**Kick-off: eight-position automatic evaporator for water samples**

A supplier to radiochemistry laboratories wants a bench instrument that boils down water samples and drives off acid before their radioactivity is counted. Today staff top up flasks by hand all day. We expect to build 100 a year.

What it must do:
- Work on eight samples at once, each up to 5 L, unattended. Each sample has its own feed and heat settings, and no liquid path is shared.
- Take standard 500 mL round flasks (ISO 4797, bulb 105 mm, ground socket 24/29), loaded by hand from the front.
- Evaporate at least 0.3 L/h of water per flask, with heaters adjustable up to 350 °C.
- End each run at a volume the operator sets, within 5 mL, with nothing dipping into the concentrate.

Limits:
- It stands in a fume cupboard: at most 700 mm wide, 750 mm deep and 850 mm high, fittings included, cord and hoses excluded.
- At most 55 kg with flasks, so that two people can place it.
- 220 V single phase, 3000 W at most, with a 16 A plug to GB 1002.
- Acid and water vapour surround it whenever it runs.

Safety:
- A full flask that breaks must not wet live parts.
- A failed controller must not let a heater run away.
- A power cut must not let anything drop onto the glass.

Laboratory technicians do the servicing. They must reach the wearing parts of the liquid feed without opening the electrics, and exchange a failed heating position without rewiring.

Our shop cuts, folds, welds and coats sheet metal, mills, turns and prints. Regular suppliers cover castings, mouldings, formed plastics, extrusions, spinning, springs, rubber, gears, circuit boards and standard machine and electrical parts.

The designer's answer:

## What eight boiling flasks ask for

Heating water from 20 °C and boiling it takes about 2.59 MJ/kg. The required 0.3 L/h is therefore 0.3 × 2.59 MJ / 3600 s = 216 W into each flask. Eight heaters of 350 W draw 2800 W, which leaves 200 W for everything else. At full power a heater boils off at most 350 × 60 / 2590 = 8.1 mL/min, so the feed must exceed that.

A 5 L sample doesn't fit a 500 mL flask, so it must be fed in portions. The operator also needs a clear way to lift hot glass out, including from behind other glass.

## Eight wells inside 700 mm

| Question | Chosen | Alternative, and why it loses |
|---|---|---|
| Arrangement | Two rows of four, pitch 136 mm | One row: 8 × 105 = 840 mm of glass alone, over the 700 mm limit |
| Feed | Eight peristaltic pumps | One pump with a selector valve: all samples share its wetted path |
| Rear tubes | Sliders that park midway between the wells | Fixed tubes: a rear flask lifted over the front ones brings its mouth to 507 mm above the bench, but a raised tube ends at 455 mm |
| End point | Weighing each well | Timing: a 10 % error in heating rate on 5 L is 500 mL. A level probe would touch the concentrate |
| Lift drive | Lead screw | Toothed belt: without a brake, the beam falls on the glass in a power cut |

The housing is 600 mm wide. The knobs face forward, the screen upward with a 12° tilt. A column at the rear carries a beam with four arms, each serving one front and one rear well.

## A heater that is also a scale

Each flask sits in an aluminium insert inside a spun stainless cup without a hole. A 90 mm ceramic heater is held against the cup's floor by a plate on three springs of 17 N. The plate also carries a 400 °C cut-out with manual reset, in series with the heater and independent of the controller.

The cup stands on three steatite pillars 50 mm long, which keep the heat away from the carrier and the 5 kg load cell below. A laminate block 5 mm thick separates carrier and cell. A thermistor on the cell lets the controller correct its zero. The load with a full flask is about 1.8 kg. One division of a C3 cell is 5000 g / 3000 = 1.7 g.

An overload screw stands 0.12 mm under the cell's free end. The cell sinks 0.09 mm at 49 N, so it touches at 49 × 0.12 / 0.09 = 65 N.

## Where a broken flask drains

The cup has about 220 mL of room around its insert, so part of a 500 mL spill runs over. A skirt leads it past every terminal into a stainless trough under all eight stations. The trough has no hole in its floor and spills at its left end into a drained tray. Relays, channel boards and distribution blocks lie below it. The main board and the front half of the power supply lie in front of it, under the hood, and the plugs stand outside it. A second tray lies under the pump heads, and a welded wall separates this wet strip from the electrics.

## Lowering the tubes into the necks

The lift travels 88 mm down and 22 mm up from its rest position. Lowered, the tubes hang 14 mm inside the necks. Raised, they clear the mouths by 96 mm.

- **Force:** the lift needs 40 N and is rated at 100 N. The stepper gives 0.14 N m at 450 rpm. Through a 2 mm lead at 30 % efficiency that is 2π × 0.14 × 0.3 / 0.002 = 132 N, at 15 mm/s. Efficiency below 50 % also means that the screw holds itself.
- **Guides:** taking all 40 N at the front outlets, 267 mm ahead of the rods, the moment is 10.7 N m. Over half a bush length, 28.5 mm, and two bushes, that is 188 N each. They are rated at 657 N.
- **Column:** the frame is 60 × 15 mm aluminium. At its grooves, less the screw counterbores, about 40 × 13 mm remains: 11.6 N m / 1127 mm³ = 10 MPa.
- **Ends of travel:** limit switches trip 3 to 6 mm before the rubber buffers. There is no encoder; the axis homes on the upper switch.

## Pumps, tubes and wires

Each pump gives 43 mL/min, five times what its heater can boil off. Its rollers close the tube, so no valve is needed. Four cable chains carry two feed tubes and a reed-switch lead each. A rear well's pump and heater run only when the reed confirms that the slider stands over it.

Wires inside the skirts are nickel or thermocouple wire in glass braid. The hood's wiring ends in a floating connector that parts as the hood is lifted.

## Making 100 a year

This volume favours cut and folded sheet and milled blocks over dies. Thin steel also keeps the housing within a two-person lift.

| Pieces | Material | Process |
|---|---|---|
| Tub, hood, column cover, panels | Stainless 304, mostly 1.5 mm | Laser, bend, weld, powder coat; wide openings, few bends |
| Trough | Stainless 304, 1.2 mm | Laser, bend; ribs and studs welded on |
| Cups, skirts | Stainless 304, 1 and 0.5 mm | Spin; roll and weld |
| Rails, carriers, cell bases | Aluminium 5052 | Laser, flat |
| Column frame, lift blocks, beam, arms | Aluminium 6061 | Mill; pockets with rounded corners |
| Inserts | Aluminium 6061 | Turn, mill, anodise |
| Legs | Aluminium 6061 | Turn |
| Tube sliders | PA12 | Print; curved tube passage inside |
| Drip trays | PP | Thermoform; 8° draft |
| Slot shield, cell insulators | Phenolic laminate | Rout |
| Collar seal, tube grips | Foam, silicone | Laser |

Motors, pumps, heaters, load cells, bearings, rods, lead screw, chains, relays, power supply, screen and connectors are bought.

## Building it and getting back in

The tub is welded, coated and fitted with its electrics while open from above. The lift is built on the bench and bolted in, followed by pumps, trough and stations. Column cover, beam and chains come next, and the hood last.

Four screws free the rear panel, which exposes all eight pump heads. For a heating station, the flasks and eight screws come out. The hood lifts 40 mm and slides forward, and then two nuts and two plugs free the station.

## Check against the brief

| Target | Verdict |
|---|---|
| Eight samples, separate paths and settings | Met: eight pumps, heaters and pairs of knobs. At the front head a parked rear tube could drip into the front flask, so it parks midway between the wells, 68 − 52.5 − 2.5 = 13 mm clear of a rear bulb and, as it leans 2 mm forward, 11 mm clear of a front one |
| 5 L, unattended | To be tested over a full run; portion feeding allows it |
| 500 mL flasks, front loading | Met: with the sliders parked, a rear flask comes forward between two heads, about 8 mm clear of the tubes on each side |
| 0.3 L/h per flask | To be tested; needs 62 % of the heater's full power, or 216 / 306 = 71 % of its average when all eight share the supply; 350 °C at the heater also allows only 250 K / 216 W = 1.16 K/W up to the water, which must be worked out |
| Heaters to 350 °C | Met once the controller's limit is programmed; cut-out at 400 °C |
| End volume within 5 mL | Open: a heater at 350 °C holds 0.175 × 0.9 × 250 = 39 kJ, enough to boil off 17 mL after switch-off, so the controller must cut the heat early, and allow for the concentrate's density. Then to be tested. The tubes end 95 − 14.4 − 52.5 = 28 mm above the bulb, so nothing dips in |
| 700 × 750 × 850 mm | Met: about 615 × 683 × 740 mm over fittings |
| 55 kg | Met by estimate: the pieces add up to 46.5 kg with six flasks, 46.7 kg with eight, which leaves 8 kg for wires and tubes |
| 220 V, 3000 W, GB 1002 | To be tested: at rated power, 2800 W plus 5.5 A × 24 V = 132 W and the supply's losses stay below 3000 W, but heaters 3 % above their rating would exceed it. The controller therefore lets only seven heat at once: 7 × 350 + 132 = 2582 W, which still gives each heater 306 W on average |
| Acid vapour | Open, then to be tested; on plain steel a scratched powder coat would rust, so the housing is stainless like the trough, with clinch parts hard enough to press into it, which costs more. It stays coated, as hydrochloric vapour pits bare stainless. Cups and trough are bare, though: the trough must be coated, and the hot cups need a more resistant grade. The fans draw vapour past the boards, whose protective coating isn't in the model yet |
| Broken flask | To be tested by pouring: cup, skirt and trough catch what falls into the well, but splashes on the deck can run toward the screen and knobs, so the potentiometers are sealed at shaft and panel. Pour there too, to see whether any creeps in at the seam between the knob rows or at the right-hand vents, which would then need hoods |
| Controller failure, power cut | Power cut met: the thread's slope, 2 / (π × 7) = 0.09, is below greased bronze's friction of 0.1 to 0.16. Controller failure open: the cut-out acts alone, but the heater's temperature when it opens must be measured |
| Tubing and station exchange | Met for electrics and wiring. Reach stays open: the pumps and four of the hood's screws are behind, and turning the instrument round takes √(615² + 683²) = 919 mm, so the buyer must say whether there is room or rear access |

Trade-offs, some still open:
- Aluminium inserts soften at 350 °C, but they only support the flask.
- The front tube, 6 mm off centre where the neck's inner radius is 11.3 mm, has only 11.3 − 6 − 2.5 = 2.8 mm. A curled tube would touch the neck and disturb the weighing. It needs an end guide, which is still to be drawn.
- The stations' leads bridge the scale, so their loops must stay soft; their pull has to be measured, hot and cold.
- The trough's floor is level and keeps a film of liquid, which can pit it through above live parts; it needs a fall to the left before release.
- The mains breaker cuts every drive, but it sits at the rear, behind boiling flasks. A latching stop button on the front, left of the knobs, therefore cuts the 24 V to all three boards, which also drops the heaters' contactor. Mains stays on up to the contactor and the power supply.

Next:

1. Reprice the housing in stainless before release.
2. Program the heater limits and the early cut-off before the first unit is powered.

design.py (build123d, millimetres) builds the pieces and their assembly, and ends with product, the parts list, where each made piece names the folder of its shop programs. Its other words: bodies: what moves as one, the first standing still; joins: how the copies of a body hold; joints: a tree, each at 0 in the pose drawn; stops: copies that meet at the end of a range; loops: pins that close a linkage; couples: gears, screws, belts and cables; followers: pushed along until they touch; cables: drawn only; order: each copy with the way it comes from, and how far; show: about six seconds of the product at work; yearly: how many are made in a year; spec: the ratings, loads, sizes and flows of such a product; drives: what moves each axis; tools: tool points with their payload; unit: two parts of one bought reducer or screw. Part 1 of 5:

FILE: design.py
"""Automatic evaporator for water samples: eight heated and weighed wells, eight feed pumps and a lifting beam with four feed heads."""

import cmath
import math
from functools import cache
from itertools import accumulate

from build123d import *


# ---------------------------------------------------------------- Housing: y = 0 at the brow
WIDTH, DEPTH = 600, 650
SHEET, SHEET_R = 1.5, 1.5  # outer sheet and its inside bend radius
PLATE, PLATE_R = 2, 2  # inner plates and brackets
HALF, INNER = WIDTH / 2, WIDTH / 2 - SHEET
Z_BASE, Z_CHIN, Z_SEAM, Z_BROW, Z_DECK = 10, 70, 125, 225, 263
Z_FLOOR = Z_BASE + SHEET
Y_CHIN, Y_BAND, Y_DECK, Y_HOOD = 50, 24, 180, 598
Y_LEDGE = 588  # the ledge runs on under the hood's back
TUB_R, HOOD_R, BROW_R = 15, 20, 6
RETURN = 20  # flanges that meet at the front seam
SIDE_Y, SIDE_Z, SIDE_FROM, SIDE_TOP = (120, 570), (112, 130), 182, 232  # frames inside the side seams
SIDE_PLAY, PACKER_H, GLIDE_D = 0.8, 12, 12  # the frames stand off the walls on packers, and the hood runs on glide washers
SIDE_WINDOW, SIDE_R = (334, 62), 4
HOOD_PLAY, HOOD_LIFT = 0.5, 40  # round the fixed rear wall; the hood is lifted so far before it slides off
STANDOFF_H = 6
Y_EAVE, Z_EAVE = Y_HOOD - SHEET, 246  # the deck's drip edge, which stands off the rear wall
Y_HOOD_BACK, EAVE_SCREWS = Y_EAVE - STANDOFF_H, [(x, 252) for x in (-240, -100, 100, 240)]  # the screws stand beside the chains, where a driver reaches them
HANDLE, HANDLE_AT, HANDLE_R = (110, 42, 2.5), (348, 218), 3  # the right side has the same
HANDLE_POCKET, HANDLE_WALL, HANDLE_BARB, HANDLE_PLAY = (102, 34, 14), 1.5, (12, 0.6), 0.1
VENT_L, VENT_W, VENT_PITCH, VENT_COUNT = 22, 3.5, (33, 7), (10, 8)
VENT_AT = (380, 159)  # the right side has the same field
HOOD_SCREWS_Y, HOOD_SCREWS_Z = (200, 440), 222
Z_SERVICE, WINDOW, SERVICE = 78, (476, 76), (506, 90)  # opening to the pumps in the tub's back, and its panel
SERVICE_HOLES = [(x, Z_SERVICE + z) for x in (-246, 246) for z in (-28, 28)]
FEET = [(side * x, y) for side in (-1, 1) for x, y in ((272, 140), (215, 575))]
FOOT = (25, Z_BASE, 6, 18)  # across, high, stud, its length

# Clearance holes, and the holes of self-clinching nuts and standoffs
CLEAR = {3: 3.4, 4: 4.5, 5: 5.5, 6: 6.6}
CLINCH_HOLE, CLINCH_BODY = {3: 4.2, 4: 5.4}, {3: (6.3, 1.5), 4: (7.9, 2)}
STANDOFF_HOLE = {3: 4.2, 4: 7.1}
PITCH = {2: 0.4, 3: 0.5, 4: 0.7, 5: 0.8, 6: 1}
COUNTERBORE = {4: (8, 4.4), 5: (10, 5.4), 6: (11, 6.5)}
SUNK_HEAD, COUNTERSINK = 11.2, 11.4  # ISO 10642, M5
BREAK = 0.3  # broken edges and lead-ins
CAP_HEADS = {2: (3.8, 1.5), 3: (5.5, 2.5), 4: (7, 3), 5: (8.5, 4), 6: (10, 5)}  # ISO 4762: across, key
BUTTON_HEADS = {3: (5.7, 1.65, 2), 4: (7.6, 2.2, 2.5), 5: (9.5, 2.75, 3), 6: (10.5, 3.3, 4)}  # ISO 7380: across, high, key
TAPPING_HEADS = {5.5: (10.4, 4.5)}
WASHER_T, LOCK_T, STUD_L, STUD_FLANGE = 1, 0.7, 10, 1
NUT_M4 = (4, 7, 3.2)  # thread, across flats, high

# ---------------------------------------------------------------- Screen and knobs
SCREEN, SCREEN_PROUD, SCREEN_UP = (190, 140), 8, 90  # SCREEN_UP: its middle, up the slope from the brow
GLASS, GLASS_T, GLASS_ROOM, SCREEN_BODY, SCREEN_PLUG = (170, 120), 1.5, 1, (176, 126, 28), (50, 45)
GASKET_T, GASKET_GAP = 3, 2  # foam under the bezel, free and squeezed
CLAMP_HOLES = (76, 35)
CLAMP_L, CLAMP_X = 90, (66, 98)
KNOB_FIRST, KNOB_PITCH = 40, 32
KNOBS_X = sorted(side * (KNOB_FIRST + k * KNOB_PITCH) for side in (-1, 1) for k in range(4))
KNOB_ROW = 19  # each row, from the seam
POT_D, POT_DEPTH, POT_BUSH, POT_BUSH_L, POT_SHAFT, POT_L, POT_LUGS, POT_HOLE = 16.5, 8.5, 7, 5, 6, 15, 17.5, 7.3
POT_LUG_Z, POT_PITCH, POT_SEAL = 3.8, 5, (9, 12, 1)  # POT_SEAL: the ring in its face, which the nut squeezes onto the panel
# The hood's wires end in a drawer connector between two tongues at the front seam; it mates as the hood is lowered
DRAWER_AT, DRAWER_TONGUE, DRAWER_FLOAT = (200, 54), (84, 32), 2
DRAWER, DRAWER_NOSE, DRAWER_PLAY, DRAWER_STUDS = (52, 20, 18), (42, 10, 11), 0.2, [(-32, 0), (32, 0)]
LOOM_UP, LOOM_WIRES, LOOM_PITCH, LOOM_CLIP, LOOM_CLIPS_X = 55, 10, 1.5, (12, 24, 6), (-88, 0, 88, 160)  # flat behind the brow
KNOB_LIFT, KNOB_H, FEED_KNOB_D, HEAT_KNOB_D, CAP_D, CAP_H = SHEET + 0.8, 16, 12, 14, 8.5, 2
HALT_AT, HALT_D, HALT_HOLE, HALT_DEEP, HALT_HEAD = (-200, -27), 22, 22.3, 30, (40, 30)  # stop button, left of the heat knobs; head: across, proud

# ---------------------------------------------------------------- Wells and heating stations
WELL_PITCH, WELL_D, Y_FEED = 136, 114, 286
HEADS_X = [(k - 1.5) * WELL_PITCH for k in range(4)]
WELLS = [(x, y) for x in HEADS_X for y in (Y_FEED, Y_FEED + WELL_PITCH)]
FILLED = [WELLS[k] for k in (0, 1, 2, 4, 6, 7)]
RIM_H, RIM_GAP = 9, 0.3
Y_MIDDLE = Y_FEED + WELL_PITCH / 2
FLASK_R, FLASK_WALL, FLASK_TOP = 52.5, 1.5, 95  # 500 mL, ISO 4797; FLASK_TOP: the mouth above the bulb's centre
SOCKET_D, SOCKET_L, FLASK_BLEND, FLASK_LIP = 24, 29, 12, 1.6  # ground socket 24/29, ISO 383
STATION_X, STATION_HALF, STATION_T, STATION_LIP, STATION_FLANGE = (-275, 280), 149, 1.2, 26, 20  # station plate
STATION_RIB, STATION_RIBS_X = 12, (STATION_X[0], -WELL_PITCH, 0, WELL_PITCH)
RAIL_X, RAIL_Y, RAIL_T = (-232, 278), (151, 199), 3  # socket rails; here and below, y from the middle between the rows
RAIL_SCREWS = [(x, STATION_HALF + STATION_FLANGE / 2) for x in (-215, 0, 215)]
RAIL_LEGS, LEG_D, LEG_THREAD = [(-222, 176), (268, 176)], 16, 14
RAIL_GROUPS, CONNECTOR_PITCH = [((k - 1.5) * 110, 186) for k in range(4)], 32
CONNECTOR_D, CONNECTOR_L, CONNECTOR_THREAD, CONNECTOR_HOLE = 19, 45, 13, 13.2
CONNECTOR_FLANGE, CONNECTOR_NOSE, CONNECTOR_TAIL, FUSE_TAIL = 3, 8, 12, 26
CELL_L, CELL_S, CELL_PITCH, CELL_SPAN = 80, 12.7, 15, 55  # single-point load cell, 80 x 12.7
CELL_TURN, CELL_BASE, CELL_STUDS, CELL_STUD_L = 225, (24, 156, 6), 140, 12  # it lies across the well's corners, under the carrier
SHIM, SHIM_L, SHIM_W, SHIM_R = 3, 28, 13, 1.5
INSULATOR_T, MICA_WASHER, THERMISTOR = 5, (4.2, 9, 1), (4, 8, 2)  # they keep the carrier's heat from the cell, and measure what is left
STOP_L, STOP_HEAD, STOP_GAP = 6, (5.5, 2), 0.12
CARRIER_D, CARRIER_T = 112, 3
PILLAR_D, PILLAR_H, PILLAR_THREAD, PILLAR_STUD_L = 10, 50, 10, 8
STUD_CIRCLE, PILLAR_ANGLES, CLAMP_ANGLES, EARTH_ANGLE, TAG_TURN = 50.5, (90, 210, 330), (30, 150, 270), 180, 30
CUP_D, CUP_H, CUP_T, CUP_R, CUP_STUD_L = 118, 38, 1, 5, 35
SKIRT_H, SKIRT_T, SKIRT_DROP = 50, 0.5, 40
HEATER_D, HEATER_T, HEATER_POCKET = 90, 12, (5, 2)
HEATER_POSTS, PROBE_AT, HEATER_BUSH, HEATER_PIN, HEATER_BUSH_D = [(-16, 8), (16, 8)], (0, 22), 16, 6, 7
DISC_D, DISC_T, DISC_ARM = 76, 2, 14  # heater clamp
SPRING_WIRE, SPRING_D, SPRING_FREE, SPRING_FITTED = 1, 8, 17, 13  # 4.3 N/mm when hot: 17 N each, under which the cup's floor stays flat within 0.015
LARGE_WASHER, METAL_LOCKNUT = (4.3, 12, 1), 4.2
LINER_D, LINER_T, LINER_HOLE = 114, 10, 9
P_CLIP_AT, P_CLIP_BORE, P_CLIP_D, P_CLIP_W, P_CLIP_LEGS, P_CLIP_REACH = (-17, -44), 5.2, 9, 10, 1.2, 10
INSERT_D, INSERT_H, INSERT_FLOOR, INSERT_HOLE, SEAT_R, INSERT_EDGE = 106, 36, 4, 25, 53, 1
FINGER_D, FINGERS = 18, [(-31, 0), (31, 0)]
CUTOUT_AT, CUTOUT_PITCH, CUTOUT_H, CUTOUT_D = (0, -20), 24, 22, 16.2
CUTOUT_EARS, CUTOUT_CAP, CUTOUT_BODY, CUTOUT_TABS = 0.8, 4.5, 13, 6
CUTOUT_HOLES = [(CUTOUT_AT[0] + side * CUTOUT_PITCH / 2, CUTOUT_AT[1]) for side in (-1, 1)]
Z_STATION = Z_SEAM + STATION_T
Z_FLANGE = Z_SEAM + STATION_LIP
Z_RAIL = Z_FLANGE - STATION_T  # its top
LEG_L = Z_RAIL - RAIL_T - Z_FLOOR
Z_CELL = Z_STATION + CELL_BASE[2] + SHIM
Z_CARRIER = Z_CELL + CELL_S + INSULATOR_T
Z_PILLAR = Z_CARRIER + CARRIER_T
Z_CUP = Z_PILLAR + PILLAR_H + STUD_FLANGE
Z_HEATER = Z_CUP - HEATER_T
Z_CLAMP = Z_HEATER - DISC_T
Z_LINER = Z_CLAMP - SPRING_FITTED
Z_INSERT = Z_CUP + CUP_T
Z_FLASK = Z_INSERT + INSERT_FLOOR + FLASK_R
Z_CUP_TAG, Z_LEADS, Z_LOOPS, LEADS_OUT = Z_LINER - 2, Z_PILLAR + P_CLIP_D / 2, 212, 73  # the leads leave under the skirt and rise, so no drip runs along them

# ---------------------------------------------------------------- Column and lift
COLUMN_W, COLUMN_D, COLUMN_R, Y_COLUMN, Z_TOP = 80, 70, 2, 515, 740
Z_COLUMN = Z_DECK - 8  # the cover reaches down through the deck
Y_COLUMN_BACK, COLUMN_PLAY = Y_COLUMN + COLUMN_D, 1
FLASHING, Z_FLASHING, SEAL_W, SEAL_IN = 10, Z_DECK - SHEET - GASKET_GAP, 6, 3  # the collar under the deck: its width round the column, its top, its seal
FLASHING_HALF = COLUMN_W / 2 + FLASHING
SLOT_W, LUG_X, LUG_PITCH, Z_LUG = 10.5, 21, 27, 563
DOWN_TRAVEL, UP_TRAVEL, SLOT_SPARE = 88, 22, 6
LUGS = [(x, Z_LUG + z) for x in (-LUG_X, LUG_X) for z in (0, LUG_PITCH)]
SPACER_SEAT, SPACER_BORE, SPACER_GAP, SPACER_IN = 9, 5.3, 9, (4, 2)  # SPACER_IN: its spigots in the block and in the plate
SPACER_D, SPACER_L, SPACER_HOLE, LUG_THREAD = SPACER_SEAT - 0.05, SPACER_GAP + sum(SPACER_IN), 9.5, 14
FRAME_W, FRAME_T, FRAME_L, GROOVE = 60, 15, 657, 2
GROOVE_PLAY = 0.1
Y_FRAME = Y_COLUMN_BACK - SHEET - FRAME_T
BASE_W, BASE_Y, BASE_T = 76, (526, 596), 15  # the column's foot
BASE_HOLES, BASE_BOLTS_X = [(x, y) for x in (-29, 29) for y in (536, 589)], (-18, 18)
BASE_SETTING = 7  # holes in the floor, wide enough to set the column plumb
TIE_W, TIE_T, TIE_LEGS, TIES = 60, 3, (38, 23), [(-15, 109), (15, 109)]  # frame bracket
Z_FRAME = Z_FLOOR + BASE_T - GROOVE
COVER_SCREWS_Z = (290, 674)
Y_SCREW, ROD_X, ROD_Y, ROD_D, ROD_L, ROD_SEAT = 544, 23, 9, 12, 210, 14  # rods from the screw's axis
BLOCK_W, BLOCK_H, BLOCK_Y = 74, 43.2, (-23, 23.5)  # carriage block
Z_BLOCK = Z_LUG - 8
BUSH_D, BUSH_L, BUSH_SPAN, BUSH_RING, BUSH_ROOT = 21, 57, 46, 1.3, 20  # linear ball bush LM12LUU
Z_BUSH = Z_BLOCK + (BLOCK_H - BUSH_L) / 2
CLIP_T, CLIP_D = 1.2, 26
BUFFER, BUFFER_AT = (15, 15, 4, 13), (26, -14)
END_H, END_Y, END_NOTCH = 30, (-21.5, Y_FRAME + GROOVE - Y_SCREW), (28, 11)  # end blocks
END_SCREW_X, END_SCREW_IN, ROD_SCREW_IN = 22, 22, 7  # screws, from the face that looks at the carriage
Z_LOWER = Z_BLOCK - DOWN_TRAVEL - BUFFER[1]
Z_UPPER = Z_BLOCK + BLOCK_H + UP_TRAVEL + BUFFER[1]
BEARING_INNER, BEARING_D, BEARING_W, BEARING_SHOULDER = 12.5, 22, 7, 18  # ball bearing 608
BEARING_SEAT = BEARING_D - 0.02  # N7
LEAD, SCREW_D, SCREW_UP, SCREW_DOWN, STUB_D, STUB_L = 2, 8, 216, 41, 6, 11  # Tr8 x 2, from its collar
COLLAR, FLAT = (12, 4), 0.5
NUT_FLANGE, NUT_T, NUT_L, NUT_BARREL, NUT_CIRCLE, NUT_BORE = 22, 3.5, 15, 10.2, 16, 10.5
COUPLING_D, COUPLING_L, COUPLING_SCREWS = 19, 25, (5, 20)
Z_COUPLING = Z_LOWER - SCREW_DOWN - COUPLING_L
MOTOR_S, MOTOR_L, MOTOR_P, MOTOR_PILOT, MOTOR_D, MOTOR_SL = 42.3, 40, 31, 22, 5, 24  # NEMA 17
MOTOR_FRONT, MOTOR_REAR, MOTOR_CH, MOTOR_BOSS, MOTOR_DEEP, MOTOR_LEADS = 8, 9, 4.5, 2, 4.5, 35
MOTOR_HOLES = [(x, y) for x in (-MOTOR_P / 2, MOTOR_P / 2) for y in (-MOTOR_P / 2, MOTOR_P / 2)]
MOUNT_T = 12  # motor plate
Z_MOTOR = Z_COUPLING - 1 - MOUNT_T
SWITCH, SWITCH_BELOW, SWITCH_PITCH, SWITCH_TAGS = (19.8, 10.2, 6.4), 2.9, 9.5, 3.5
SWITCH_HINGE, SWITCH_TAGS_X, SWITCH_TAG_W = (-8.6, 7.45), (-8, 0.8, 8), 3.2
LEVER, LEVER_LIFT, LEVER_TRAVEL, SWITCH_ROLLER = (14.5, 3.6), 12.5, 12, (2.4, 3.3)  # roller: its radius, and its height above the lever
# The switches pass through a groove in the carriage block, whose side presses the roller to 13.4 from their holes. They trip at 13.7 to 15.3,
# on the ramp, 3 to 6 before the buffer, and any overrun goes past them.
CAM_X, CAM_DEEP, CAM_RAMP, SWITCH_PRESSED, SWITCH_INSIDE = (-12.5, 9), 8, (3.5, 6), 13.4, 2  # SWITCH_INSIDE: its middle, inside the block at the buffer
X_SWITCH, Z_SWITCHES = CAM_X[1] - SWITCH_PRESSED, (Z_BLOCK - DOWN_TRAVEL + SWITCH_INSIDE, Z_BLOCK + BLOCK_H + UP_TRAVEL - SWITCH_INSIDE)
BLIND_W, BLIND_T, BLIND_BELOW, BLIND_ABOVE = 60, 1.5, 119, 146  # slot shield, from the lower lugs
Y_BLIND = Y_SCREW + BLOCK_Y[0] - BLIND_T

# ---------------------------------------------------------------- Beam, arms and heads
Z_BEAM, BEAM_D, BEAM_H = 598, 20, 25
ARM_W, ARM_L, ARM_WALL, ARM_ROOF = 36, 252, 2.5, 3
BEAM_L = 3 * WELL_PITCH + ARM_W
CARRIAGE_T, CARRIAGE_W, CARRIAGE_TIP, CARRIAGE_SLANT = 8, 150, 54, 35
Z_CARRIAGE = Z_LUG - 6
Y_CARRIAGE = Y_BLIND + BLIND_T - SPACER_GAP  # its back
Y_BEAM = Y_CARRIAGE - CARRIAGE_T - BEAM_D  # its front
RIB_X, RIB_T, RIB_D, RIB_H = 37, 3, 16, 26
BEAM_SCREWS_X, BEAM_SCREWS_UP = (-46, 46), 14
TONGUE_H, TONGUE_SCREWS_X = 10, (-10, 10)
HEAD_L, HEAD_H, NOSE = 76, 40, 18
CHANNEL_ENDS, CHANNEL_R, CHANNEL_LAND = (18, 14), 5, 14  # the arm's hollow, and the lands at its ends
CHANNEL_W, CHANNEL_H, FLOOR_T, FLOOR_HOLE = ARM_W - 2 * ARM_WALL, BEAM_H - ARM_ROOF, 1.5, 6
FLOOR_Y = (CHANNEL_ENDS[0] - CHANNEL_LAND - ARM_L, CHANNEL_LAND - CHANNEL_ENDS[1])
FLOOR_SCREWS = [(0, FLOOR_Y[0] + CHANNEL_LAND / 2), (0, FLOOR_Y[1] - CHANNEL_LAND / 2)]
SIGHT_D = 12
# Parked, the slider stands midway between the wells, so that its tube drips into neither flask.
SLIDER_PARKED, SLIDER_Y, SLIDER_PLAY, SLIDER_TONGUE = WELL_PITCH / 2, (-3.5, 15), 0.2, (9.6, 14, 4)  # parked: behind the head's outlet; tongue: wide, long, proud
SLIDER_BORE, SLIDER_TURN, SLIDER_NOTCH, SLIDER_TRAVEL = 4.8, 30, (2.2, 7, 12), WELL_PITCH - SLIDER_PARKED  # its bore pinches the tube
SLIDER_HALF, TUBE_BEND, TUBE_LOOP = CHANNEL_W / 2 - SLIDER_PLAY, 15, 130  # TUBE_LOOP: where the rear tube turns back in the arm
PLUNGER_AT, PLUNGER, PLUNGER_COLLAR, PLUNGER_BALL, PLUNGER_STROKE, DETENT_D = (-10, 2), (6, 7), (6.5, 1), 5, 1.6, 3
PLUNGER_SEAT = PLUNGER[0] - 0.08
DETENT_DEEP = (PLUNGER_BALL - math.sqrt(PLUNGER_BALL**2 - DETENT_D**2)) / 2
MAGNET, MAGNET_AT, REED, REED_GAP = (6, 3), (8, 16.5), (8, 20, 5), 2  # the reed closes in the slider's last 5
REED_LEAD, REED_LANE, REED_BESIDE = 1.6, 3, 2.8  # its lead runs in the hollow's top corner, then beside the tubes
TUBE_D, TUBE_X, TUBE_HOLE = 5, 3.1, 14
GRIP_D, GRIP_T, GRIP_SLOT, GRIP_SEAT = 19, 3, (11, 4.4), (18.5, 2.5)  # pushed into its seat and squeezed under the chain's bracket
TUBE_SPLAY, REAR_SPLAY, TUBE_FREE = 6, (4, -2), 165  # all tubes hang to one length, so that each goes 14 into its neck

# ---------------------------------------------------------------- Cable chains, 10 x 15 inside
LINK, LINK_W, LINK_H, LINK_INSIDE, LINK_PIN, LINK_BAR = 20, 24, 15, 15, 5, 11
LINK_WALL, LINK_BAR_T, LINK_CUSP, LINK_PLAY = 2.1, 2.5, 3.5, 0.3
BRACKET_L, BRACKET_T, BRACKET_PIVOT, BRACKET_SCREWS, BRACKET_SUNK = 34, 4, 12, 12.5, 5
BRACKET_R = 4
TUBE_SLOT, LEDGE_SLOT = (14, 8), (20, 13)  # the bracket keeps the tubes off the sheet's edge
Y_CHAIN = 628
RISER_LINKS = 17
SPAN_BENDS = (7, 7, 7, 6, 5, 4, 3, 3, 3, 3, 3, 3, 3, 3, 3, 3, 4, 5, 6)  # degrees from link to link
ARCH_BENDS = (22, 24, 20, 10)

# ---------------------------------------------------------------- Wet bay
X_WALL, WALL_Y, WEEP_D, WEEP_AT = 240, (110, 597), 8, (-266, 639)  # the bay is a strip along the left side and the back
PUMP_FIRST, PUMP_PITCH, Z_PUMP = 60, 50, 82
PUMPS_X = sorted(side * (PUMP_FIRST + k * PUMP_PITCH) for side in (-1, 1) for k in range(4))
PUMP_FLANGE, PUMP_SCREWS, PUMP_CUTOUT, PUMP_FOOT = (48, 66, 3), 28, 43.5, 24
PUMP_R, PUMP_H, PUMP_TRACK, PUMP_TUBE, PUMP_BORE, PUMP_PLANE, PUMP_PORT = 23, 21, 15.6, 5.6, 2.4, 12, 26
UNION_BORE, UNION_COLLAR, UNION_BARB = 1.6, 1.5, 7
ROLLER_D, ROLLER_CIRCLE, PUMP_FLOOR = 10, 10.6, 5  # the rollers squeeze the tube's walls together
PUMP_HOLES = [(0, -PUMP_SCREWS), (0, PUMP_SCREWS)]
TRAY, TRAYS_AT, TRAY_H, TRAY_T, TRAY_DRAFT, TRAY_R = (44, 470), ((-268, 395), (0, 623)), 12, 1.7, 8, (14, 5)
DRAIN_AT, DRAIN_THREAD, DRAIN_HOLE, DRAIN_D, DRAIN_L, DRAIN_H = (0, 200), 10, 10.5, 18, 7, 8
KEEPER_AT, KEEPER_W, KEEPER_FOOT, KEEPER_GAP = (435, 50), 20, 16, 0.5
BULKHEADS = [(385 + 15 * k, (84, 102)[k % 2]) for k in range(8)]
Z_INLETS, Z_OUTLETS, X_LANES, Y_RISERS, LANE_PITCH = 27, 32.5, -247, 642, 5.2  # the tubes' runs over the trays
TUBE_LOOPS = [(78, 590, -8), (52, 560, 8), (66, 610, -12), (80, 600, 12), (44, 570, -6), (58, 620, 4), (38, 600, -10), (30, 610, 6)]  # out, y there, rise
BULKHEAD_HOLE, BULKHEAD_THREAD, BARB_OUT, BARB_IN = 6.4, 12, 12, 21
GROMMET_AT, GROMMET_HOLE, GROMMET_BORE, GROMMET_LIP = (0, 76), 12, 8, 2  # for the reeds' leads

# ---------------------------------------------------------------- Electrics
BOARD_T = 1.6
Z_BOARD = Z_BASE + STANDOFF_H
MAIN_BOARD, MAIN_AT = (200, 110), (15, 125)
MAIN_HOLES = [(x, y) for x in (-95, 95) for y in (-50, 50)] + [(0, -50), (0, 50)]
MAIN_PLUGS = {
    **{f"heat {k}": ((k - 3.5) * 22, -47) for k in range(8)},
    "feed": (0, -36), **{f"reed {k}": (44 + 11 * k, -36) for k in range(4)},
    **{f"relay {k}": (12 + 10 * k, 47) for k in range(8)},
    "channels 0": (-68, 46), "channels 1": (-26, 46),
    "lift": (-92, 22), "home": (-92, 4), "low": (-92, -10),
    "supply": (91, 30), "contactor": (92, 12), "fan 0": (92, 0), "fan 1": (92, -12),
    "screen": (64, 33), "speaker": (48, 33),
}
CHANNEL_BOARD, CHANNELS_AT = (100, 160), [(-170, 310), (-55, 310)]
CHANNEL_HOLES = [(x, y) for x in (-45, 45) for y in (-75, 7.5, 75)]
CHANNEL_ROWS = [-36 + 30 * k for k in range(4)]
CHANNEL_PLUGS = {
    **{f"pump {k}": (-43, y) for k, y in enumerate(CHANNEL_ROWS)},
    **{f"station {k}": (43, y - 1.5) for k, y in enumerate(CHANNEL_ROWS)},
    "main": (18, -71), "supply": (-30, -71),
}
BOARD_HOLE, BOARD_R, PIN_PITCH, INLET_PITCH = 3.2, 3, 2.5, 5
SIGNAL_PITCH = 2  # JST PH, for speaker, reeds and limit switches
PSU, PSU_AT, PSU_STEP, PSU_PITCH = (215, 115, 30), (197, 182), 17, 9.5
PSU_DEEP, PSU_SEAT = 4, 17
PSU_TERMINALS = [((PSU[0] - PSU_STEP) / 2 - 1, (k - 5.25) * PSU_PITCH) for k in range(9)]  # L, N, earth, three minus, three plus
PSU_HOLES = [(x, y) for x in (-75, 75) for y in (-25, 25)]
SSR, SSR_BASE, SSR_PITCH, SSR_TY, SSR_SEAT, SSR_STEP = (60, 45, 23), 3, 47.6, 12.7, 14, 48
SSR_TERMINALS = [(x * SSR_PITCH / 2, y * SSR_TY) for x in (1, -1) for y in (-1, 1)]  # mains, then control
SINK, SINK_AT, SINK_BASE, SINK_RIB, SINK_FIN = (70, 410, 22), (-28, 460), 4, 8, 2.5
SINK_EARTH = (SSR_PITCH / 2, 7 - SINK[1] / 2)
SINK_FINS = (-33.75, -10.5, 0, 10.5, 33.75)
SINK_HOLES, SINK_THREAD = [(x, y) for x in (-SSR_PITCH / 2, SSR_PITCH / 2) for y in (-3 * SSR_STEP, 3 * SSR_STEP)], 9
RELAYS_Y = [(k - 3.5) * SSR_STEP for k in range(8)]
BUS, BUS_WAYS, BUS_PITCH, BUS_EARS = (16, 110, 22), 14, 7.5, 60
BUS_SEAT, BUS_TERMINALS = 14, [(0, (k - (BUS_WAYS - 1) / 2) * BUS_PITCH) for k in range(BUS_WAYS)]
BUSES = {"live": (200, 400), "neutral": (232, 400), "earth": (264, 400)}
CONTACTOR, CONTACTOR_AT, CONTACTOR_EARS = (50, 34, 48), (90, 350), 30
CONTACTOR_TERMINALS = [(x, y) for y in (10, -10) for x in (-16, 0, 16)]  # L, N and coil, at the rear and at the front
BREAKER, BREAKER_AT, BREAKER_SCREWS, BREAKER_WINDOW = (64, 38, 50), (270, 90), 26, (31, 19)
BREAKER_TERMINALS = [(x, y) for x in (-14, 14) for y in (-10, 10)]  # L and N, in and out
EAR_T, WELL_DEEP, TERMINAL_H, PLUG_H = 4, 7, 2.5, 7
GLAND_AT, GLAND_D, GLAND_HOLE, GLAND_H, CORD_D = (270, 36), 20, 20.2, 27, 10
PLUG_AT, PLUG_D, PLUG_L = (535, 330), 40, 48
CORE_STEP = 3  # from wire to wire in a lead
TUB_STUD, HOOD_STUD, PLATE_STUD = (275, 490), (250, 36), (245, Y_MIDDLE - STATION_HALF - STATION_FLANGE / 2)
TAG_T, TAG_L, TAG_WIRE = 0.8, 18, 2.4  # TAG_WIRE: the barrel's axis above the seat
FAN_S, FAN_T, FAN_P, FAN_HOLE, FAN_BORE, FAN_HUB = 80, 25, 71.5, 4.3, 76.4, 35
FAN_FLANGE, FAN_STRUT = 4, 3
FANS_X, Z_FANS = (-WELL_PITCH, WELL_PITCH), 190
INTAKE, INTAKE_PITCH = (50, 4), 12  # slots in the floor, under the heat sink, the pump motors and the channel boards
INTAKES = [(SINK_AT, 20), ((-122, 560), 12), ((122, 560), 12), *[(centre, 6) for centre in CHANNELS_AT]]
GRILLE_W, GRILLE_PITCH = 4, 7
X_SPEAKER, SPEAKER_W, SPEAKER_P, SPEAKER_DEEP, SPEAKER_RIM = 258, 40, 33, 18, 2

LOW = (Align.CENTER, Align.CENTER, Align.MIN)
HIGH = (Align.CENTER, Align.CENTER, Align.MAX)
UP, DOWN, LEFT, RIGHT, FRONT, BACK = (0, 0, 1), (0, 0, -1), (-1, 0, 0), (1, 0, 0), (0, -1, 0), (0, 1, 0)

# The facets of the front, with z pointing out of them
SLOPE = Plane((0, 0, Z_BROW), RIGHT, (0, Z_BROW - Z_DECK, Y_DECK))
FASCIA = Plane((0, Y_BAND, Z_SEAM), RIGHT, (0, Z_SEAM - Z_BROW, -Y_BAND))
BAND = Plane((0, Y_BAND, Z_SEAM), RIGHT, FRONT)
CHIN = Plane((0, Y_CHIN, Z_BASE), RIGHT, (0, Z_BASE - Z_CHIN, Y_BAND - Y_CHIN))


def at(x, y, z, way=UP, across=None):
    """A place whose z axis points that way."""
    return Location(Plane((x, y, z), across or (BACK if way[0] else RIGHT), way))


def shifted(centres, spots):
    return [(cx + x, cy + y) for cx, cy in centres for x, y in spots]


def square(pitch):
    return [(x, y) for x in (-pitch / 2, pitch / 2) for y in (-pitch / 2, pitch / 2)]


def polar(radius, *angles):
    return [(radius * math.cos(math.radians(a)), radius * math.sin(math.radians(a))) for a in angles]


def rotated(spots, angle):
    return [(p.real, p.imag) for p in (complex(*xy) * cmath.rect(1, math.radians(angle)) for xy in spots)]


def both_rows(spots):
    """Spots of the front rail and of the rear one, from their distance to the middle between the rows."""
    return [(x, Y_MIDDLE + side * y) for x, y in spots for side in (-1, 1)]


PSU_SCREWS, SINK_SCREWS = shifted([PSU_AT], rotated(PSU_HOLES, 90)), shifted([SINK_AT], rotated(SINK_HOLES, 90))
BOARD_SCREWS = shifted([MAIN_AT], MAIN_HOLES) + shifted(CHANNELS_AT, CHANNEL_HOLES)
GEAR_SCREWS = shifted(BUSES.values(), [(0, -BUS_EARS), (0, BUS_EARS)]) + shifted([CONTACTOR_AT], [(-CONTACTOR_EARS, 0), (CONTACTOR_EARS, 0)])
SCREEN_SCREWS = [(x * CLAMP_HOLES[0], y * CLAMP_HOLES[1]) for x in (-1, 1) for y in (-1, 1)]
CHAIN_SCREWS = [(0, -BRACKET_SCREWS), (0, BRACKET_SCREWS)]
CELL_HOLES = [(0, -CELL_PITCH / 2), (0, CELL_PITCH / 2)]
CELL_ROOT, CELL_TIP, CELL_FEET = (0, CELL_SPAN / 2), (0, -CELL_SPAN / 2), [(0, -CELL_STUDS / 2), (0, CELL_STUDS / 2)]
PILLARS, CLAMP_STUDS, CUP_EARTH = polar(STUD_CIRCLE, *PILLAR_ANGLES), polar(STUD_CIRCLE, *CLAMP_ANGLES), polar(STUD_CIRCLE, EARTH_ANGLE)
P_CLIP_SCREW = shifted([P_CLIP_AT], [(P_CLIP_REACH, 0)])
BUSH_HOLES = (HEATER_BUSH_D + 1, [*HEATER_POSTS, PROBE_AT])
LEGS, PLATE_SCREWS = both_rows(RAIL_LEGS), both_rows(RAIL_SCREWS)
DRAINS = shifted(TRAYS_AT[:1], [DRAIN_AT]) + shifted(TRAYS_AT[1:], rotated([DRAIN_AT], -90))
RELAY_SCREWS = [(x, y) for y in RELAYS_Y for x in (-SSR_PITCH / 2, SSR_PITCH / 2)]

# Holes and corners of the milled pieces
CORNER, NOTCH_R, PILOT_BORE = 3, 5, MOTOR_PILOT + 0.1
M3_THREAD, M4_THREAD, M5_THREAD, SWITCH_THREAD, BUFFER_THREAD, FRAME_THREAD = 8, 9, 12, 6, 15, 16  # depths
FRAME_GROOVES = (Z_LOWER - END_H / 2, Z_UPPER + END_H / 2)
FRAME_BOLTS = [(side * END_SCREW_X, z) for z in (Z_LOWER - END_SCREW_IN, Z_UPPER + END_SCREW_IN, Z_MOTOR + MOUNT_T / 2) for side in (-1, 1)]
SWITCH_SCREWS = [(X_SWITCH, z + side * SWITCH_PITCH / 2) for z in Z_SWITCHES for side in (-1, 1)]
NUT_SCREWS = square(NUT_CIRCLE / math.sqrt(2))
BLIND_SCREWS = [(0, Z_LUG), (0, Z_LUG + LUG_PITCH)]
Z_WING = Z_CARRIAGE + (CARRIAGE_W - CARRIAGE_TIP) / 2 * math.tan(math.radians(CARRIAGE_SLANT))
CARRIAGE_OUTLINE = [(CARRIAGE_TIP / 2, Z_CARRIAGE), (CARRIAGE_W / 2, Z_WING), (CARRIAGE_W / 2, Z_BEAM + BEAM_H),
                    (-CARRIAGE_W / 2, Z_BEAM + BEAM_H), (-CARRIAGE_W / 2, Z_WING), (-CARRIAGE_TIP / 2, Z_CARRIAGE)]


# ================================================================ Sheet metal
def folded(points, t, radii):
    """The section of a folded sheet. One face runs through the points and the metal lies to its left; the radii are inside ones."""
    near = [Vector(p) for p in points]
    ways = [(b - a).normalized() for a, b in zip(near, near[1:])]
    left = [Vector(-w.Y, w.X) for w in ways]
    mitres = [left[0], *[(a + b) / (1 + a.dot(b)) for a, b in zip(left, left[1:])], left[-1]]
    far = [p + m * t for p, m in zip(near, mitres)]
    with BuildSketch() as section:
        Polygon(*near, *far[::-1], align=None)
        for k, r in enumerate(radii, 1):
            inside, outside = (far[k], near[k]) if ways[k - 1].cross(ways[k]).Z > 0 else (near[k], far[k])
            fillet(section.vertices().sort_by_distance(outside)[0], r + t)
            fillet(section.vertices().sort_by_distance(inside)[0], r)
    return section.sketch


def wrapper(side_view, radius, closed):
    """The outer faces of a U-shaped sheet across the housing, closed toward UP or DOWN and trimmed to the side view."""
    with BuildPart() as body:
        extrude(Plane.YZ * side_view, amount=HALF, both=True)
    box = body.part.bounding_box()
    with BuildPart() as bent:
        with Locations((0, box.center().Y, box.center().Z)):
            Box(WIDTH, 2 * box.size.Y, box.size.Z)
        fillet(bent.edges().filter_by(Axis.Y).group_by(Axis((0, 0, 0), closed))[-1], radius)
        add(body.part, mode=Mode.INTERSECT)
    return Shell([f for f in bent.faces() if abs(f.normal_at().Y) < 1e-6 and f.normal_at().dot(Vector(closed)) > -0.5 and f.area > 1000])


def mitred_end(radius, sine):
    """What a slanted front panel loses where it meets a wrapper's rounded edges: all beyond two quarter ellipses."""
    reach = radius / sine
    with BuildSketch() as waste:
        with Locations((0, reach)):
            Rectangle(2 * WIDTH, 2 * reach, align=(Align.CENTER, Align.MAX))
            Rectangle(WIDTH - 2 * radius, 2 * (reach - SHEET * sine), mode=Mode.SUBTRACT)
            with GridLocations(WIDTH - 2 * radius, 0, 2, 1):
                Ellipse(radius - SHEET, reach - SHEET * sine, mode=Mode.SUBTRACT)
    return waste.sketch


def circles(*rows):
    """Holes, as rows of a diameter and its centres."""
    with BuildSketch() as holes:
        for d, centres in rows:
            with Locations(*centres):
                Circle(d / 2)
    return holes.sketch


def make_tub():
    with BuildSketch() as side_view:
        Polygon((Y_CHIN, Z_BASE), (DEPTH, Z_BASE), (DEPTH, Z_SEAM), (Y_BAND, Z_SEAM), (Y_BAND, Z_CHIN), align=None)
    floor = circles(
        (CLEAR[6], FEET), (BASE_SETTING, BASE_HOLES), (CLEAR[5], LEGS), (CLEAR[4], PSU_SCREWS + SINK_SCREWS), (DRAIN_HOLE, DRAINS), (WEEP_D, [WEEP_AT]),
        (STANDOFF_HOLE[3], BOARD_SCREWS), (STANDOFF_HOLE[4], GEAR_SCREWS), (4, [TUB_STUD]))
    with BuildPart() as tub:
        add(Solid.thicken(wrapper(side_view.sketch, TUB_R, DOWN), -SHEET))
        with BuildSketch(Plane.XY.offset(Z_BASE)):
            add(floor)
            for centre, count in INTAKES:
                with Locations(centre):
                    with GridLocations(INTAKE_PITCH, 0, count, 1):
                        SlotOverall(*INTAKE, rotation=90)
        extrude(amount=SHEET, mode=Mode.SUBTRACT)
        extrude(Plane.YZ.offset(-HALF) * circles((BULKHEAD_HOLE, BULKHEADS), (CLEAR[3], [KEEPER_AT])), amount=SHEET, mode=Mode.SUBTRACT)
    return tub.part


def drawer_tongue():
    """Stands out from a flange of the front seam, and carries half of the hood's connector"""
    with BuildSketch() as tongue:
        with Locations(DRAWER_AT):
            Rectangle(*DRAWER_TONGUE)
            fillet(tongue.vertices().group_by(Axis.Y)[-1], CORNER)
            RectangleRounded(*[side + 2 * DRAWER_FLOAT for side in DRAWER_NOSE[:2]], 1, mode=Mode.SUBTRACT)
            add(circles((3, DRAWER_STUDS)), mode=Mode.SUBTRACT)
    return tongue.sketch


def make_tub_front():
    section = folded([(Y_BAND + RETURN, Z_SEAM), (Y_BAND, Z_SEAM), (Y_BAND, Z_CHIN), (Y_CHIN, Z_BASE)], SHEET, [SHEET_R, SHEET_R])
    with BuildPart() as front:
        extrude(Plane.YZ * section, amount=INNER, both=True)
        extrude(CHIN * mitred_end(TUB_R, CHIN.y_dir.Z), amount=2 * SHEET, both=True, mode=Mode.SUBTRACT)
        extrude(BAND * circles((POT_HOLE, [(x, -KNOB_ROW) for x in KNOBS_X]), (HALT_HOLE, [HALT_AT])), amount=-SHEET, mode=Mode.SUBTRACT)
        extrude(Plane.XY.offset(Z_SEAM) * drawer_tongue(), amount=-SHEET)
    return front.part


def make_tub_back():
    """The rear wall and the ledge that the chains stand on."""
    feet = [(x, Y_CHAIN) for x in HEADS_X]
    with BuildPart() as back:
        extrude(Plane.YZ * folded([(DEPTH, Z_FLOOR), (DEPTH, Z_SEAM), (Y_LEDGE, Z_SEAM)], SHEET, [SHEET_R]), amount=INNER, both=True)
        fillet(back.edges().filter_by(Axis.Y).group_by(Axis.Z)[0], TUB_R - SHEET)
        with BuildSketch(Plane.XY.offset(Z_SEAM)):
            with Locations(*feet):
                SlotOverall(*LEDGE_SLOT)
            with Locations(*shifted(feet, CHAIN_SCREWS)):
                Circle(CLINCH_HOLE[3] / 2)
        extrude(amount=-SHEET, mode=Mode.SUBTRACT)
        with BuildSketch(Plane.XZ.offset(-DEPTH)):  # pumps, breaker and cord
            with Locations((0, Z_SERVICE)):
                RectangleRounded(*WINDOW, 5)
            add(circles((CLINCH_HOLE[3], SERVICE_HOLES)))
            with Locations(BREAKER_AT):
                RectangleRounded(*BREAKER_WINDOW, 1, rotation=90)
                with GridLocations(0, 2 * BREAKER_SCREWS, 1, 2):
                    Circle(CLEAR[3] / 2)
            with Locations(GLAND_AT):
                Circle(GLAND_HOLE / 2)
        extrude(amount=SHEET, mode=Mode.SUBTRACT)
    return back.part


def make_side_frame():
    """Guides the hood as it is lowered, and takes its screws. Lies in y and z of the product"""
    (front, rear), (low, lip) = SIDE_Y, SIDE_Z
    with BuildPart() as frame:
        with BuildSketch() as outline:
            Polygon((front, low), (rear, low), (rear, SIDE_TOP), (SIDE_FROM, SIDE_TOP), (SIDE_FROM, lip), (front, lip), align=None)
            fillet(outline.vertices(), SIDE_R)
            with Locations(VENT_AT):
                RectangleRounded(*SIDE_WINDOW, SIDE_R, mode=Mode.SUBTRACT)
                with Locations((2 * VENT_PITCH[0], 0)):
                    Rectangle(VENT_PITCH[0] - VENT_L, SIDE_WINDOW[1])  # post under the rear screw, between two columns of vents
            with Locations(HANDLE_AT, (HANDLE_AT[0], SIDE_TOP)):
                RectangleRounded(HANDLE[0], HANDLE_POCKET[1] + SIDE_R, SIDE_R, mode=Mode.SUBTRACT)  # way for the handle
            add(circles((CLINCH_HOLE[3], [(y, HOOD_SCREWS_Z) for y in HOOD_SCREWS_Y])), mode=Mode.SUBTRACT)
        extrude(amount=SHEET)
    return frame.part


def make_frame_bracket():
    """Welded under the ledge; ties the column's frame to the tub"""
    back, top = Y_FRAME + FRAME_T, Z_SEAM - SHEET
    with BuildPart() as bracket:
        extrude(Plane.YZ * folded([(back + TIE_LEGS[0], top), (back, top), (back, top - TIE_LEGS[1])], TIE_T, [TIE_T]), amount=TIE_W / 2, both=True)
        extrude(Plane.XZ.offset(-back) * circles((CLINCH_HOLE[4], TIES)), amount=-TIE_T, mode=Mode.SUBTRACT)
    return bracket.part


def make_side_packer():
    """Welded between the tub's wall and a side frame. Lies in y and z of the product"""
    with BuildPart() as packer:
        with Locations((SIDE_Y[0], SIDE_Z[0])):
            Box(SIDE_Y[1] - SIDE_Y[0], PACKER_H, SIDE_PLAY, align=Align.MIN)
    return packer.part


def make_hood():
    with BuildSketch() as side_view:
        Polygon((Y_BAND, Z_SEAM), (Y_HOOD, Z_SEAM), (Y_HOOD, Z_DECK), (Y_DECK, Z_DECK), (0, Z_BROW), align=None)
        fillet(side_view.vertices().sort_by(Axis.X)[0], BROW_R)
    with BuildPart() as hood:
        add(Solid.thicken(wrapper(side_view.sketch, HOOD_R, UP), -SHEET))
        with BuildSketch(Plane.XY.offset(Z_DECK)):
            with Locations(*WELLS):
                Circle(WELL_D / 2)
            with Locations((0, Y_HOOD)):  # open to the rear, so that the hood slides off forward
                RectangleRounded(COLUMN_W + 2 * COLUMN_PLAY, 2 * (Y_HOOD - Y_COLUMN + COLUMN_PLAY), 2)
        extrude(amount=-SHEET, mode=Mode.SUBTRACT)
        with BuildSketch(Plane.YZ):
            with Locations(VENT_AT):
                with GridLocations(*VENT_PITCH, *VENT_COUNT):
                    SlotOverall(VENT_L, VENT_W)
            with Locations(*[(y, HOOD_SCREWS_Z) for y in HOOD_SCREWS_Y]):
                Circle(CLEAR[3] / 2)
            with Locations(HANDLE_AT):
                RectangleRounded(*[side + 2 * HANDLE_PLAY for side in HANDLE_POCKET[:2]], HANDLE_R)
        extrude(amount=WIDTH, both=True, mode=Mode.SUBTRACT)
    return hood.part


def make_hood_eave():
    """Welded tight under the deck's rear edge, on each side of the column: what runs off the deck drips from it, clear of the rear wall.
    Lies in x and z of the product; the left one is turned over"""
    start = FLASHING_HALF + HOOD_PLAY
    with BuildPart() as eave:
        with BuildSketch():
            with Locations((0, Z_DECK - SHEET)):
                RectangleRounded(2 * INNER, 4 * HOOD_R, HOOD_R - SHEET, align=(Align.CENTER, Align.MAX))
            with Locations((start, Z_EAVE)):
                Rectangle(HALF, HOOD_R, align=Align.MIN, mode=Mode.INTERSECT)
            add(circles((CLEAR[4], EAVE_SCREWS)), mode=Mode.SUBTRACT)
        extrude(amount=SHEET)
    return eave.part


def make_hood_front():
    section = folded([(Y_DECK, Z_DECK), (0, Z_BROW), (Y_BAND, Z_SEAM), (Y_BAND + RETURN, Z_SEAM)], SHEET, [BROW_R - SHEET, SHEET_R])
    deck_edge = Plane((0, Y_DECK, Z_DECK), LEFT, SLOPE.z_dir)
    with BuildPart() as front:
        extrude(Plane.YZ * section, amount=INNER, both=True)
        extrude(deck_edge * mitred_end(HOOD_R, SLOPE.y_dir.Z), amount=2 * SHEET, both=True, mode=Mode.SUBTRACT)
        with BuildSketch(SLOPE):
            with Locations((0, SCREEN_UP)):
                RectangleRounded(SCREEN_BODY[0] + 1, SCREEN_BODY[1] + 1, 2)
        extrude(amount=-SHEET, mode=Mode.SUBTRACT)
        extrude(FASCIA * circles((POT_HOLE, [(x, KNOB_ROW) for x in KNOBS_X])), amount=-SHEET, mode=Mode.SUBTRACT)
        extrude(Plane.XY.offset(Z_SEAM) * circles((4, [HOOD_STUD])), amount=SHEET, mode=Mode.SUBTRACT)  # earth stud
        extrude(Plane.XY.offset(Z_SEAM) * drawer_tongue(), amount=SHEET)
    return front.part

def make_hood_back():
    """Stands on the ledge, welded tight, with the fans and the speaker behind finger-safe slots; its top is sheltered by the eaves"""
    fans, speaker = [(x, Z_FANS) for x in FANS_X], [(X_SPEAKER, Z_FANS)]
    top, wall = Z_DECK - SHEET - HOOD_PLAY, Plane.XZ.offset(-Y_HOOD_BACK - SHEET)
    with BuildPart() as back:
        with BuildSketch(wall) as outline:
            with Locations((0, Z_SEAM)):
                Rectangle(2 * (INNER - HOOD_PLAY), top - Z_SEAM, align=(Align.CENTER, Align.MIN))
            fillet(outline.vertices().group_by(Axis.Y)[-1], HOOD_R - SHEET - HOOD_PLAY)
            with Locations((0, Z_FLASHING - SHEET - HOOD_PLAY)):
                Rectangle(2 * (FLASHING_HALF + HOOD_PLAY), FLASHING, align=(Align.CENTER, Align.MIN), mode=Mode.SUBTRACT)  # way for the column's collar
        extrude(amount=SHEET)
        with BuildSketch(wall):
            for centres, d, rows in ((fans, FAN_BORE, 10), (speaker, SPEAKER_P, 4)):
                for k in range(rows):
                    y = (k - (rows - 1) / 2) * GRILLE_PITCH
                    with Locations(*shifted(centres, [(0, y)])):
                        SlotOverall(round(2 * math.sqrt(d * d / 4 - y * y)), GRILLE_W)
            add(circles((CLEAR[3], shifted(speaker, square(SPEAKER_P))), (6, shifted(fans, square(FAN_P))), (STANDOFF_HOLE[4], EAVE_SCREWS)))
        extrude(amount=SHEET, mode=Mode.SUBTRACT)
    return back.part


def make_service_panel():
    """Comes off with four screws and lays open all eight pump heads, their tubes and the rear tray"""
    with BuildPart() as panel:
        with BuildSketch():
            with Locations((0, Z_SERVICE)):
                RectangleRounded(*SERVICE, 5)
            add(circles((CLEAR[3], SERVICE_HOLES)), mode=Mode.SUBTRACT)
        extrude(amount=SHEET)
    return panel.part


def rolled_ring(bore, t, height):
    with BuildPart() as ring:
        Cylinder(bore / 2 + t, height, align=LOW)
        Cylinder(bore / 2, height, align=LOW, mode=Mode.SUBTRACT)
        Box(bore, RIM_GAP, height, align=(Align.MIN, Align.CENTER, Align.MIN), mode=Mode.SUBTRACT)  # the welded seam
    return ring.part


def make_well_rim():
    """Drips into the cup, 7 below it."""
    return rolled_ring(WELL_D, SHEET, RIM_H)


def make_cup_skirt():
    """Welded tight round the cup: what runs over drips off its edge, below and outside of every terminal"""
    return rolled_ring(CUP_D, SKIRT_T, SKIRT_H)


def make_screen_clamp():
    """Lies on the screen's back and squeezes its gasket onto the slope"""
    back = -SCREEN_BODY[2]
    with BuildPart() as clamp:
        extrude(Plane.XZ * folded([(CLAMP_X[0], back - PLATE), (CLAMP_X[1], back - PLATE), (CLAMP_X[1], -SHEET)], PLATE, [PLATE_R]), amount=CLAMP_L / 2, both=True)
        extrude(Plane.XY.offset(back) * circles((CLEAR[4], [(CLAMP_HOLES[0], side * CLAMP_HOLES[1]) for side in (-1, 1)])), amount=-PLATE, mode=Mode.SUBTRACT)
    return clamp.part


def make_column_cover():
    half, low, high = COLUMN_W / 2, Z_LUG - DOWN_TRAVEL - SLOT_SPARE, Z_LUG + LUG_PITCH + UP_TRAVEL + SLOT_SPARE
    section = folded([(-half, COLUMN_D), (-half, 0), (half, 0), (half, COLUMN_D)], SHEET, [COLUMN_R, COLUMN_R])
    with BuildPart() as cover:
        extrude(Plane.XY.offset(Z_COLUMN) * section, amount=Z_TOP - SHEET - Z_COLUMN)
        with BuildSketch(Plane.XZ):
            with Locations((-LUG_X, (low + high) / 2), (LUG_X, (low + high) / 2)):
                SlotOverall(high - low, SLOT_W, rotation=90)
        extrude(amount=-SHEET, mode=Mode.SUBTRACT)
    return cover.part


def make_column_back():
    with BuildPart() as back:
        with BuildSketch():
            with Locations((0, Z_COLUMN)):
                Rectangle(COLUMN_W - 2 * SHEET, Z_TOP - SHEET - Z_COLUMN, align=(Align.CENTER, Align.MIN))
            with Locations(*[(0, z) for z in COVER_SCREWS_Z]):
                Circle(CLEAR[4] / 2, mode=Mode.SUBTRACT)
        extrude(amount=SHEET)
    return back.part


def column_outline():
    with BuildSketch() as outline:
        Rectangle(COLUMN_W, COLUMN_D, align=(Align.CENTER, Align.MIN))
        fillet(outline.vertices().group_by(Axis.Y)[0], COLUMN_R + SHEET)
    return outline.sketch


def make_column_cap():
    with BuildPart() as cap:
        extrude(column_outline(), amount=SHEET)
    return cap.part


def make_column_collar():
    """Welded tight round the cover, under the deck's notch: it leads what runs in there out over the rear wall, to drip in line with the eaves"""
    section = folded([(Y_HOOD, Z_EAVE), (Y_HOOD, Z_FLASHING), (Y_COLUMN - FLASHING, Z_FLASHING)], SHEET, [SHEET_R])
    with BuildPart() as collar:
        extrude(Plane.YZ * section, amount=FLASHING_HALF, both=True)
        extrude(Pos(0, Y_COLUMN, Z_FLASHING) * column_outline(), amount=-SHEET, mode=Mode.SUBTRACT)
    return collar.part


def make_collar_seal():
    """Closed-cell EPDM foam between collar and deck, squeezed from 3 to 2: a dam at the front and the sides, open to the rear"""
    length = Y_EAVE - SHEET_R - Y_COLUMN
    with BuildPart() as seal:
        with BuildSketch():
            for out, mode in ((SEAL_IN + SEAL_W, Mode.ADD), (SEAL_IN, Mode.SUBTRACT)):
                with Locations((0, length)):
                    RectangleRounded(COLUMN_W + 2 * out, 2 * (length + out), out, mode=mode)
            split(bisect_by=Plane.XZ.offset(-length))
        extrude(amount=GASKET_T)
    return seal.part


def make_pump_wall():
    """Walls the wet bay off from the electrics, from the floor to the ledge, and carries the pumps"""
    (front, rear), top = WALL_Y, Z_SEAM - SHEET
    section = folded([(-INNER, front), (-X_WALL, front), (-X_WALL, rear), (X_WALL, rear), (X_WALL, DEPTH - SHEET)], SHEET, [SHEET_R] * 3)
    with BuildPart() as wall:
        extrude(Plane.XY.offset(Z_FLOOR) * section, amount=top - Z_FLOOR)
        fillet(wall.edges().filter_by(Axis.Y).group_by(Axis.Z)[0].sort_by(Axis.X)[0], TUB_R - SHEET)
        with BuildSketch(Plane.XZ.offset(-rear)):
            with Locations(*[(x, Z_PUMP) for x in PUMPS_X]):
                RectangleRounded(PUMP_CUTOUT, PUMP_CUTOUT, 4)
                with Locations(*PUMP_HOLES):
                    Circle(CLINCH_HOLE[3] / 2)
            with Locations((0, top)):
                Rectangle(TIE_W + 1, 2 * TIE_T + 1)  # way for the frame bracket
            with Locations(GROMMET_AT):
                Circle(GROMMET_HOLE / 2)
        extrude(amount=-SHEET, mode=Mode.SUBTRACT)
    return wall.part


def make_station_plate():
    """Carries the eight stations and roofs the electrics: a trough without a hole, which spills at its left end into the drip tray"""
    front, rear, under = Y_MIDDLE - STATION_HALF, Y_MIDDLE + STATION_HALF, Z_FLANGE - STATION_T
    section = folded([(front - STATION_FLANGE, under), (front, under), (front, Z_SEAM), (rear, Z_SEAM), (rear, under), (rear + STATION_FLANGE, under)], STATION_T, [STATION_T] * 4)
    with BuildPart() as plate:
        extrude(Plane.YZ.offset(STATION_X[0]) * section, amount=STATION_X[1] - STATION_X[0])
        extrude(Plane.XY.offset(under) * circles((CLEAR[4], PLATE_SCREWS)), amount=STATION_T, mode=Mode.SUBTRACT)
    return plate.part


def make_plate_rib():
    """One dams the trough's right end, one is the drip edge under its left end, and three stiffen it between the stations"""
    with BuildPart() as rib:
        with BuildSketch() as outline:
            Rectangle(2 * (STATION_HALF - STATION_T), STATION_RIB, align=(Align.CENTER, Align.MIN))
            fillet(outline.vertices().group_by(Axis.Y)[0], STATION_T)
        extrude(amount=STATION_T)
    return rib.part


def make_socket_rail():
    """Carries an edge of the station plate, and two sockets and a fuse for each of four stations; the front one is turned over"""
    sockets = shifted(RAIL_GROUPS, [(side * CONNECTOR_PITCH, 0) for side in (-1, 0, 1)])
    with BuildPart() as rail:
        with BuildSketch():
            with Locations((sum(RAIL_X) / 2, sum(RAIL_Y) / 2)):
                RectangleRounded(RAIL_X[1] - RAIL_X[0], RAIL_Y[1] - RAIL_Y[0], CORNER)
            add(circles((CONNECTOR_HOLE, sockets), (CLEAR[5], RAIL_LEGS), (4, RAIL_SCREWS)), mode=Mode.SUBTRACT)  # M4
        extrude(amount=RAIL_T)
    return rail.part
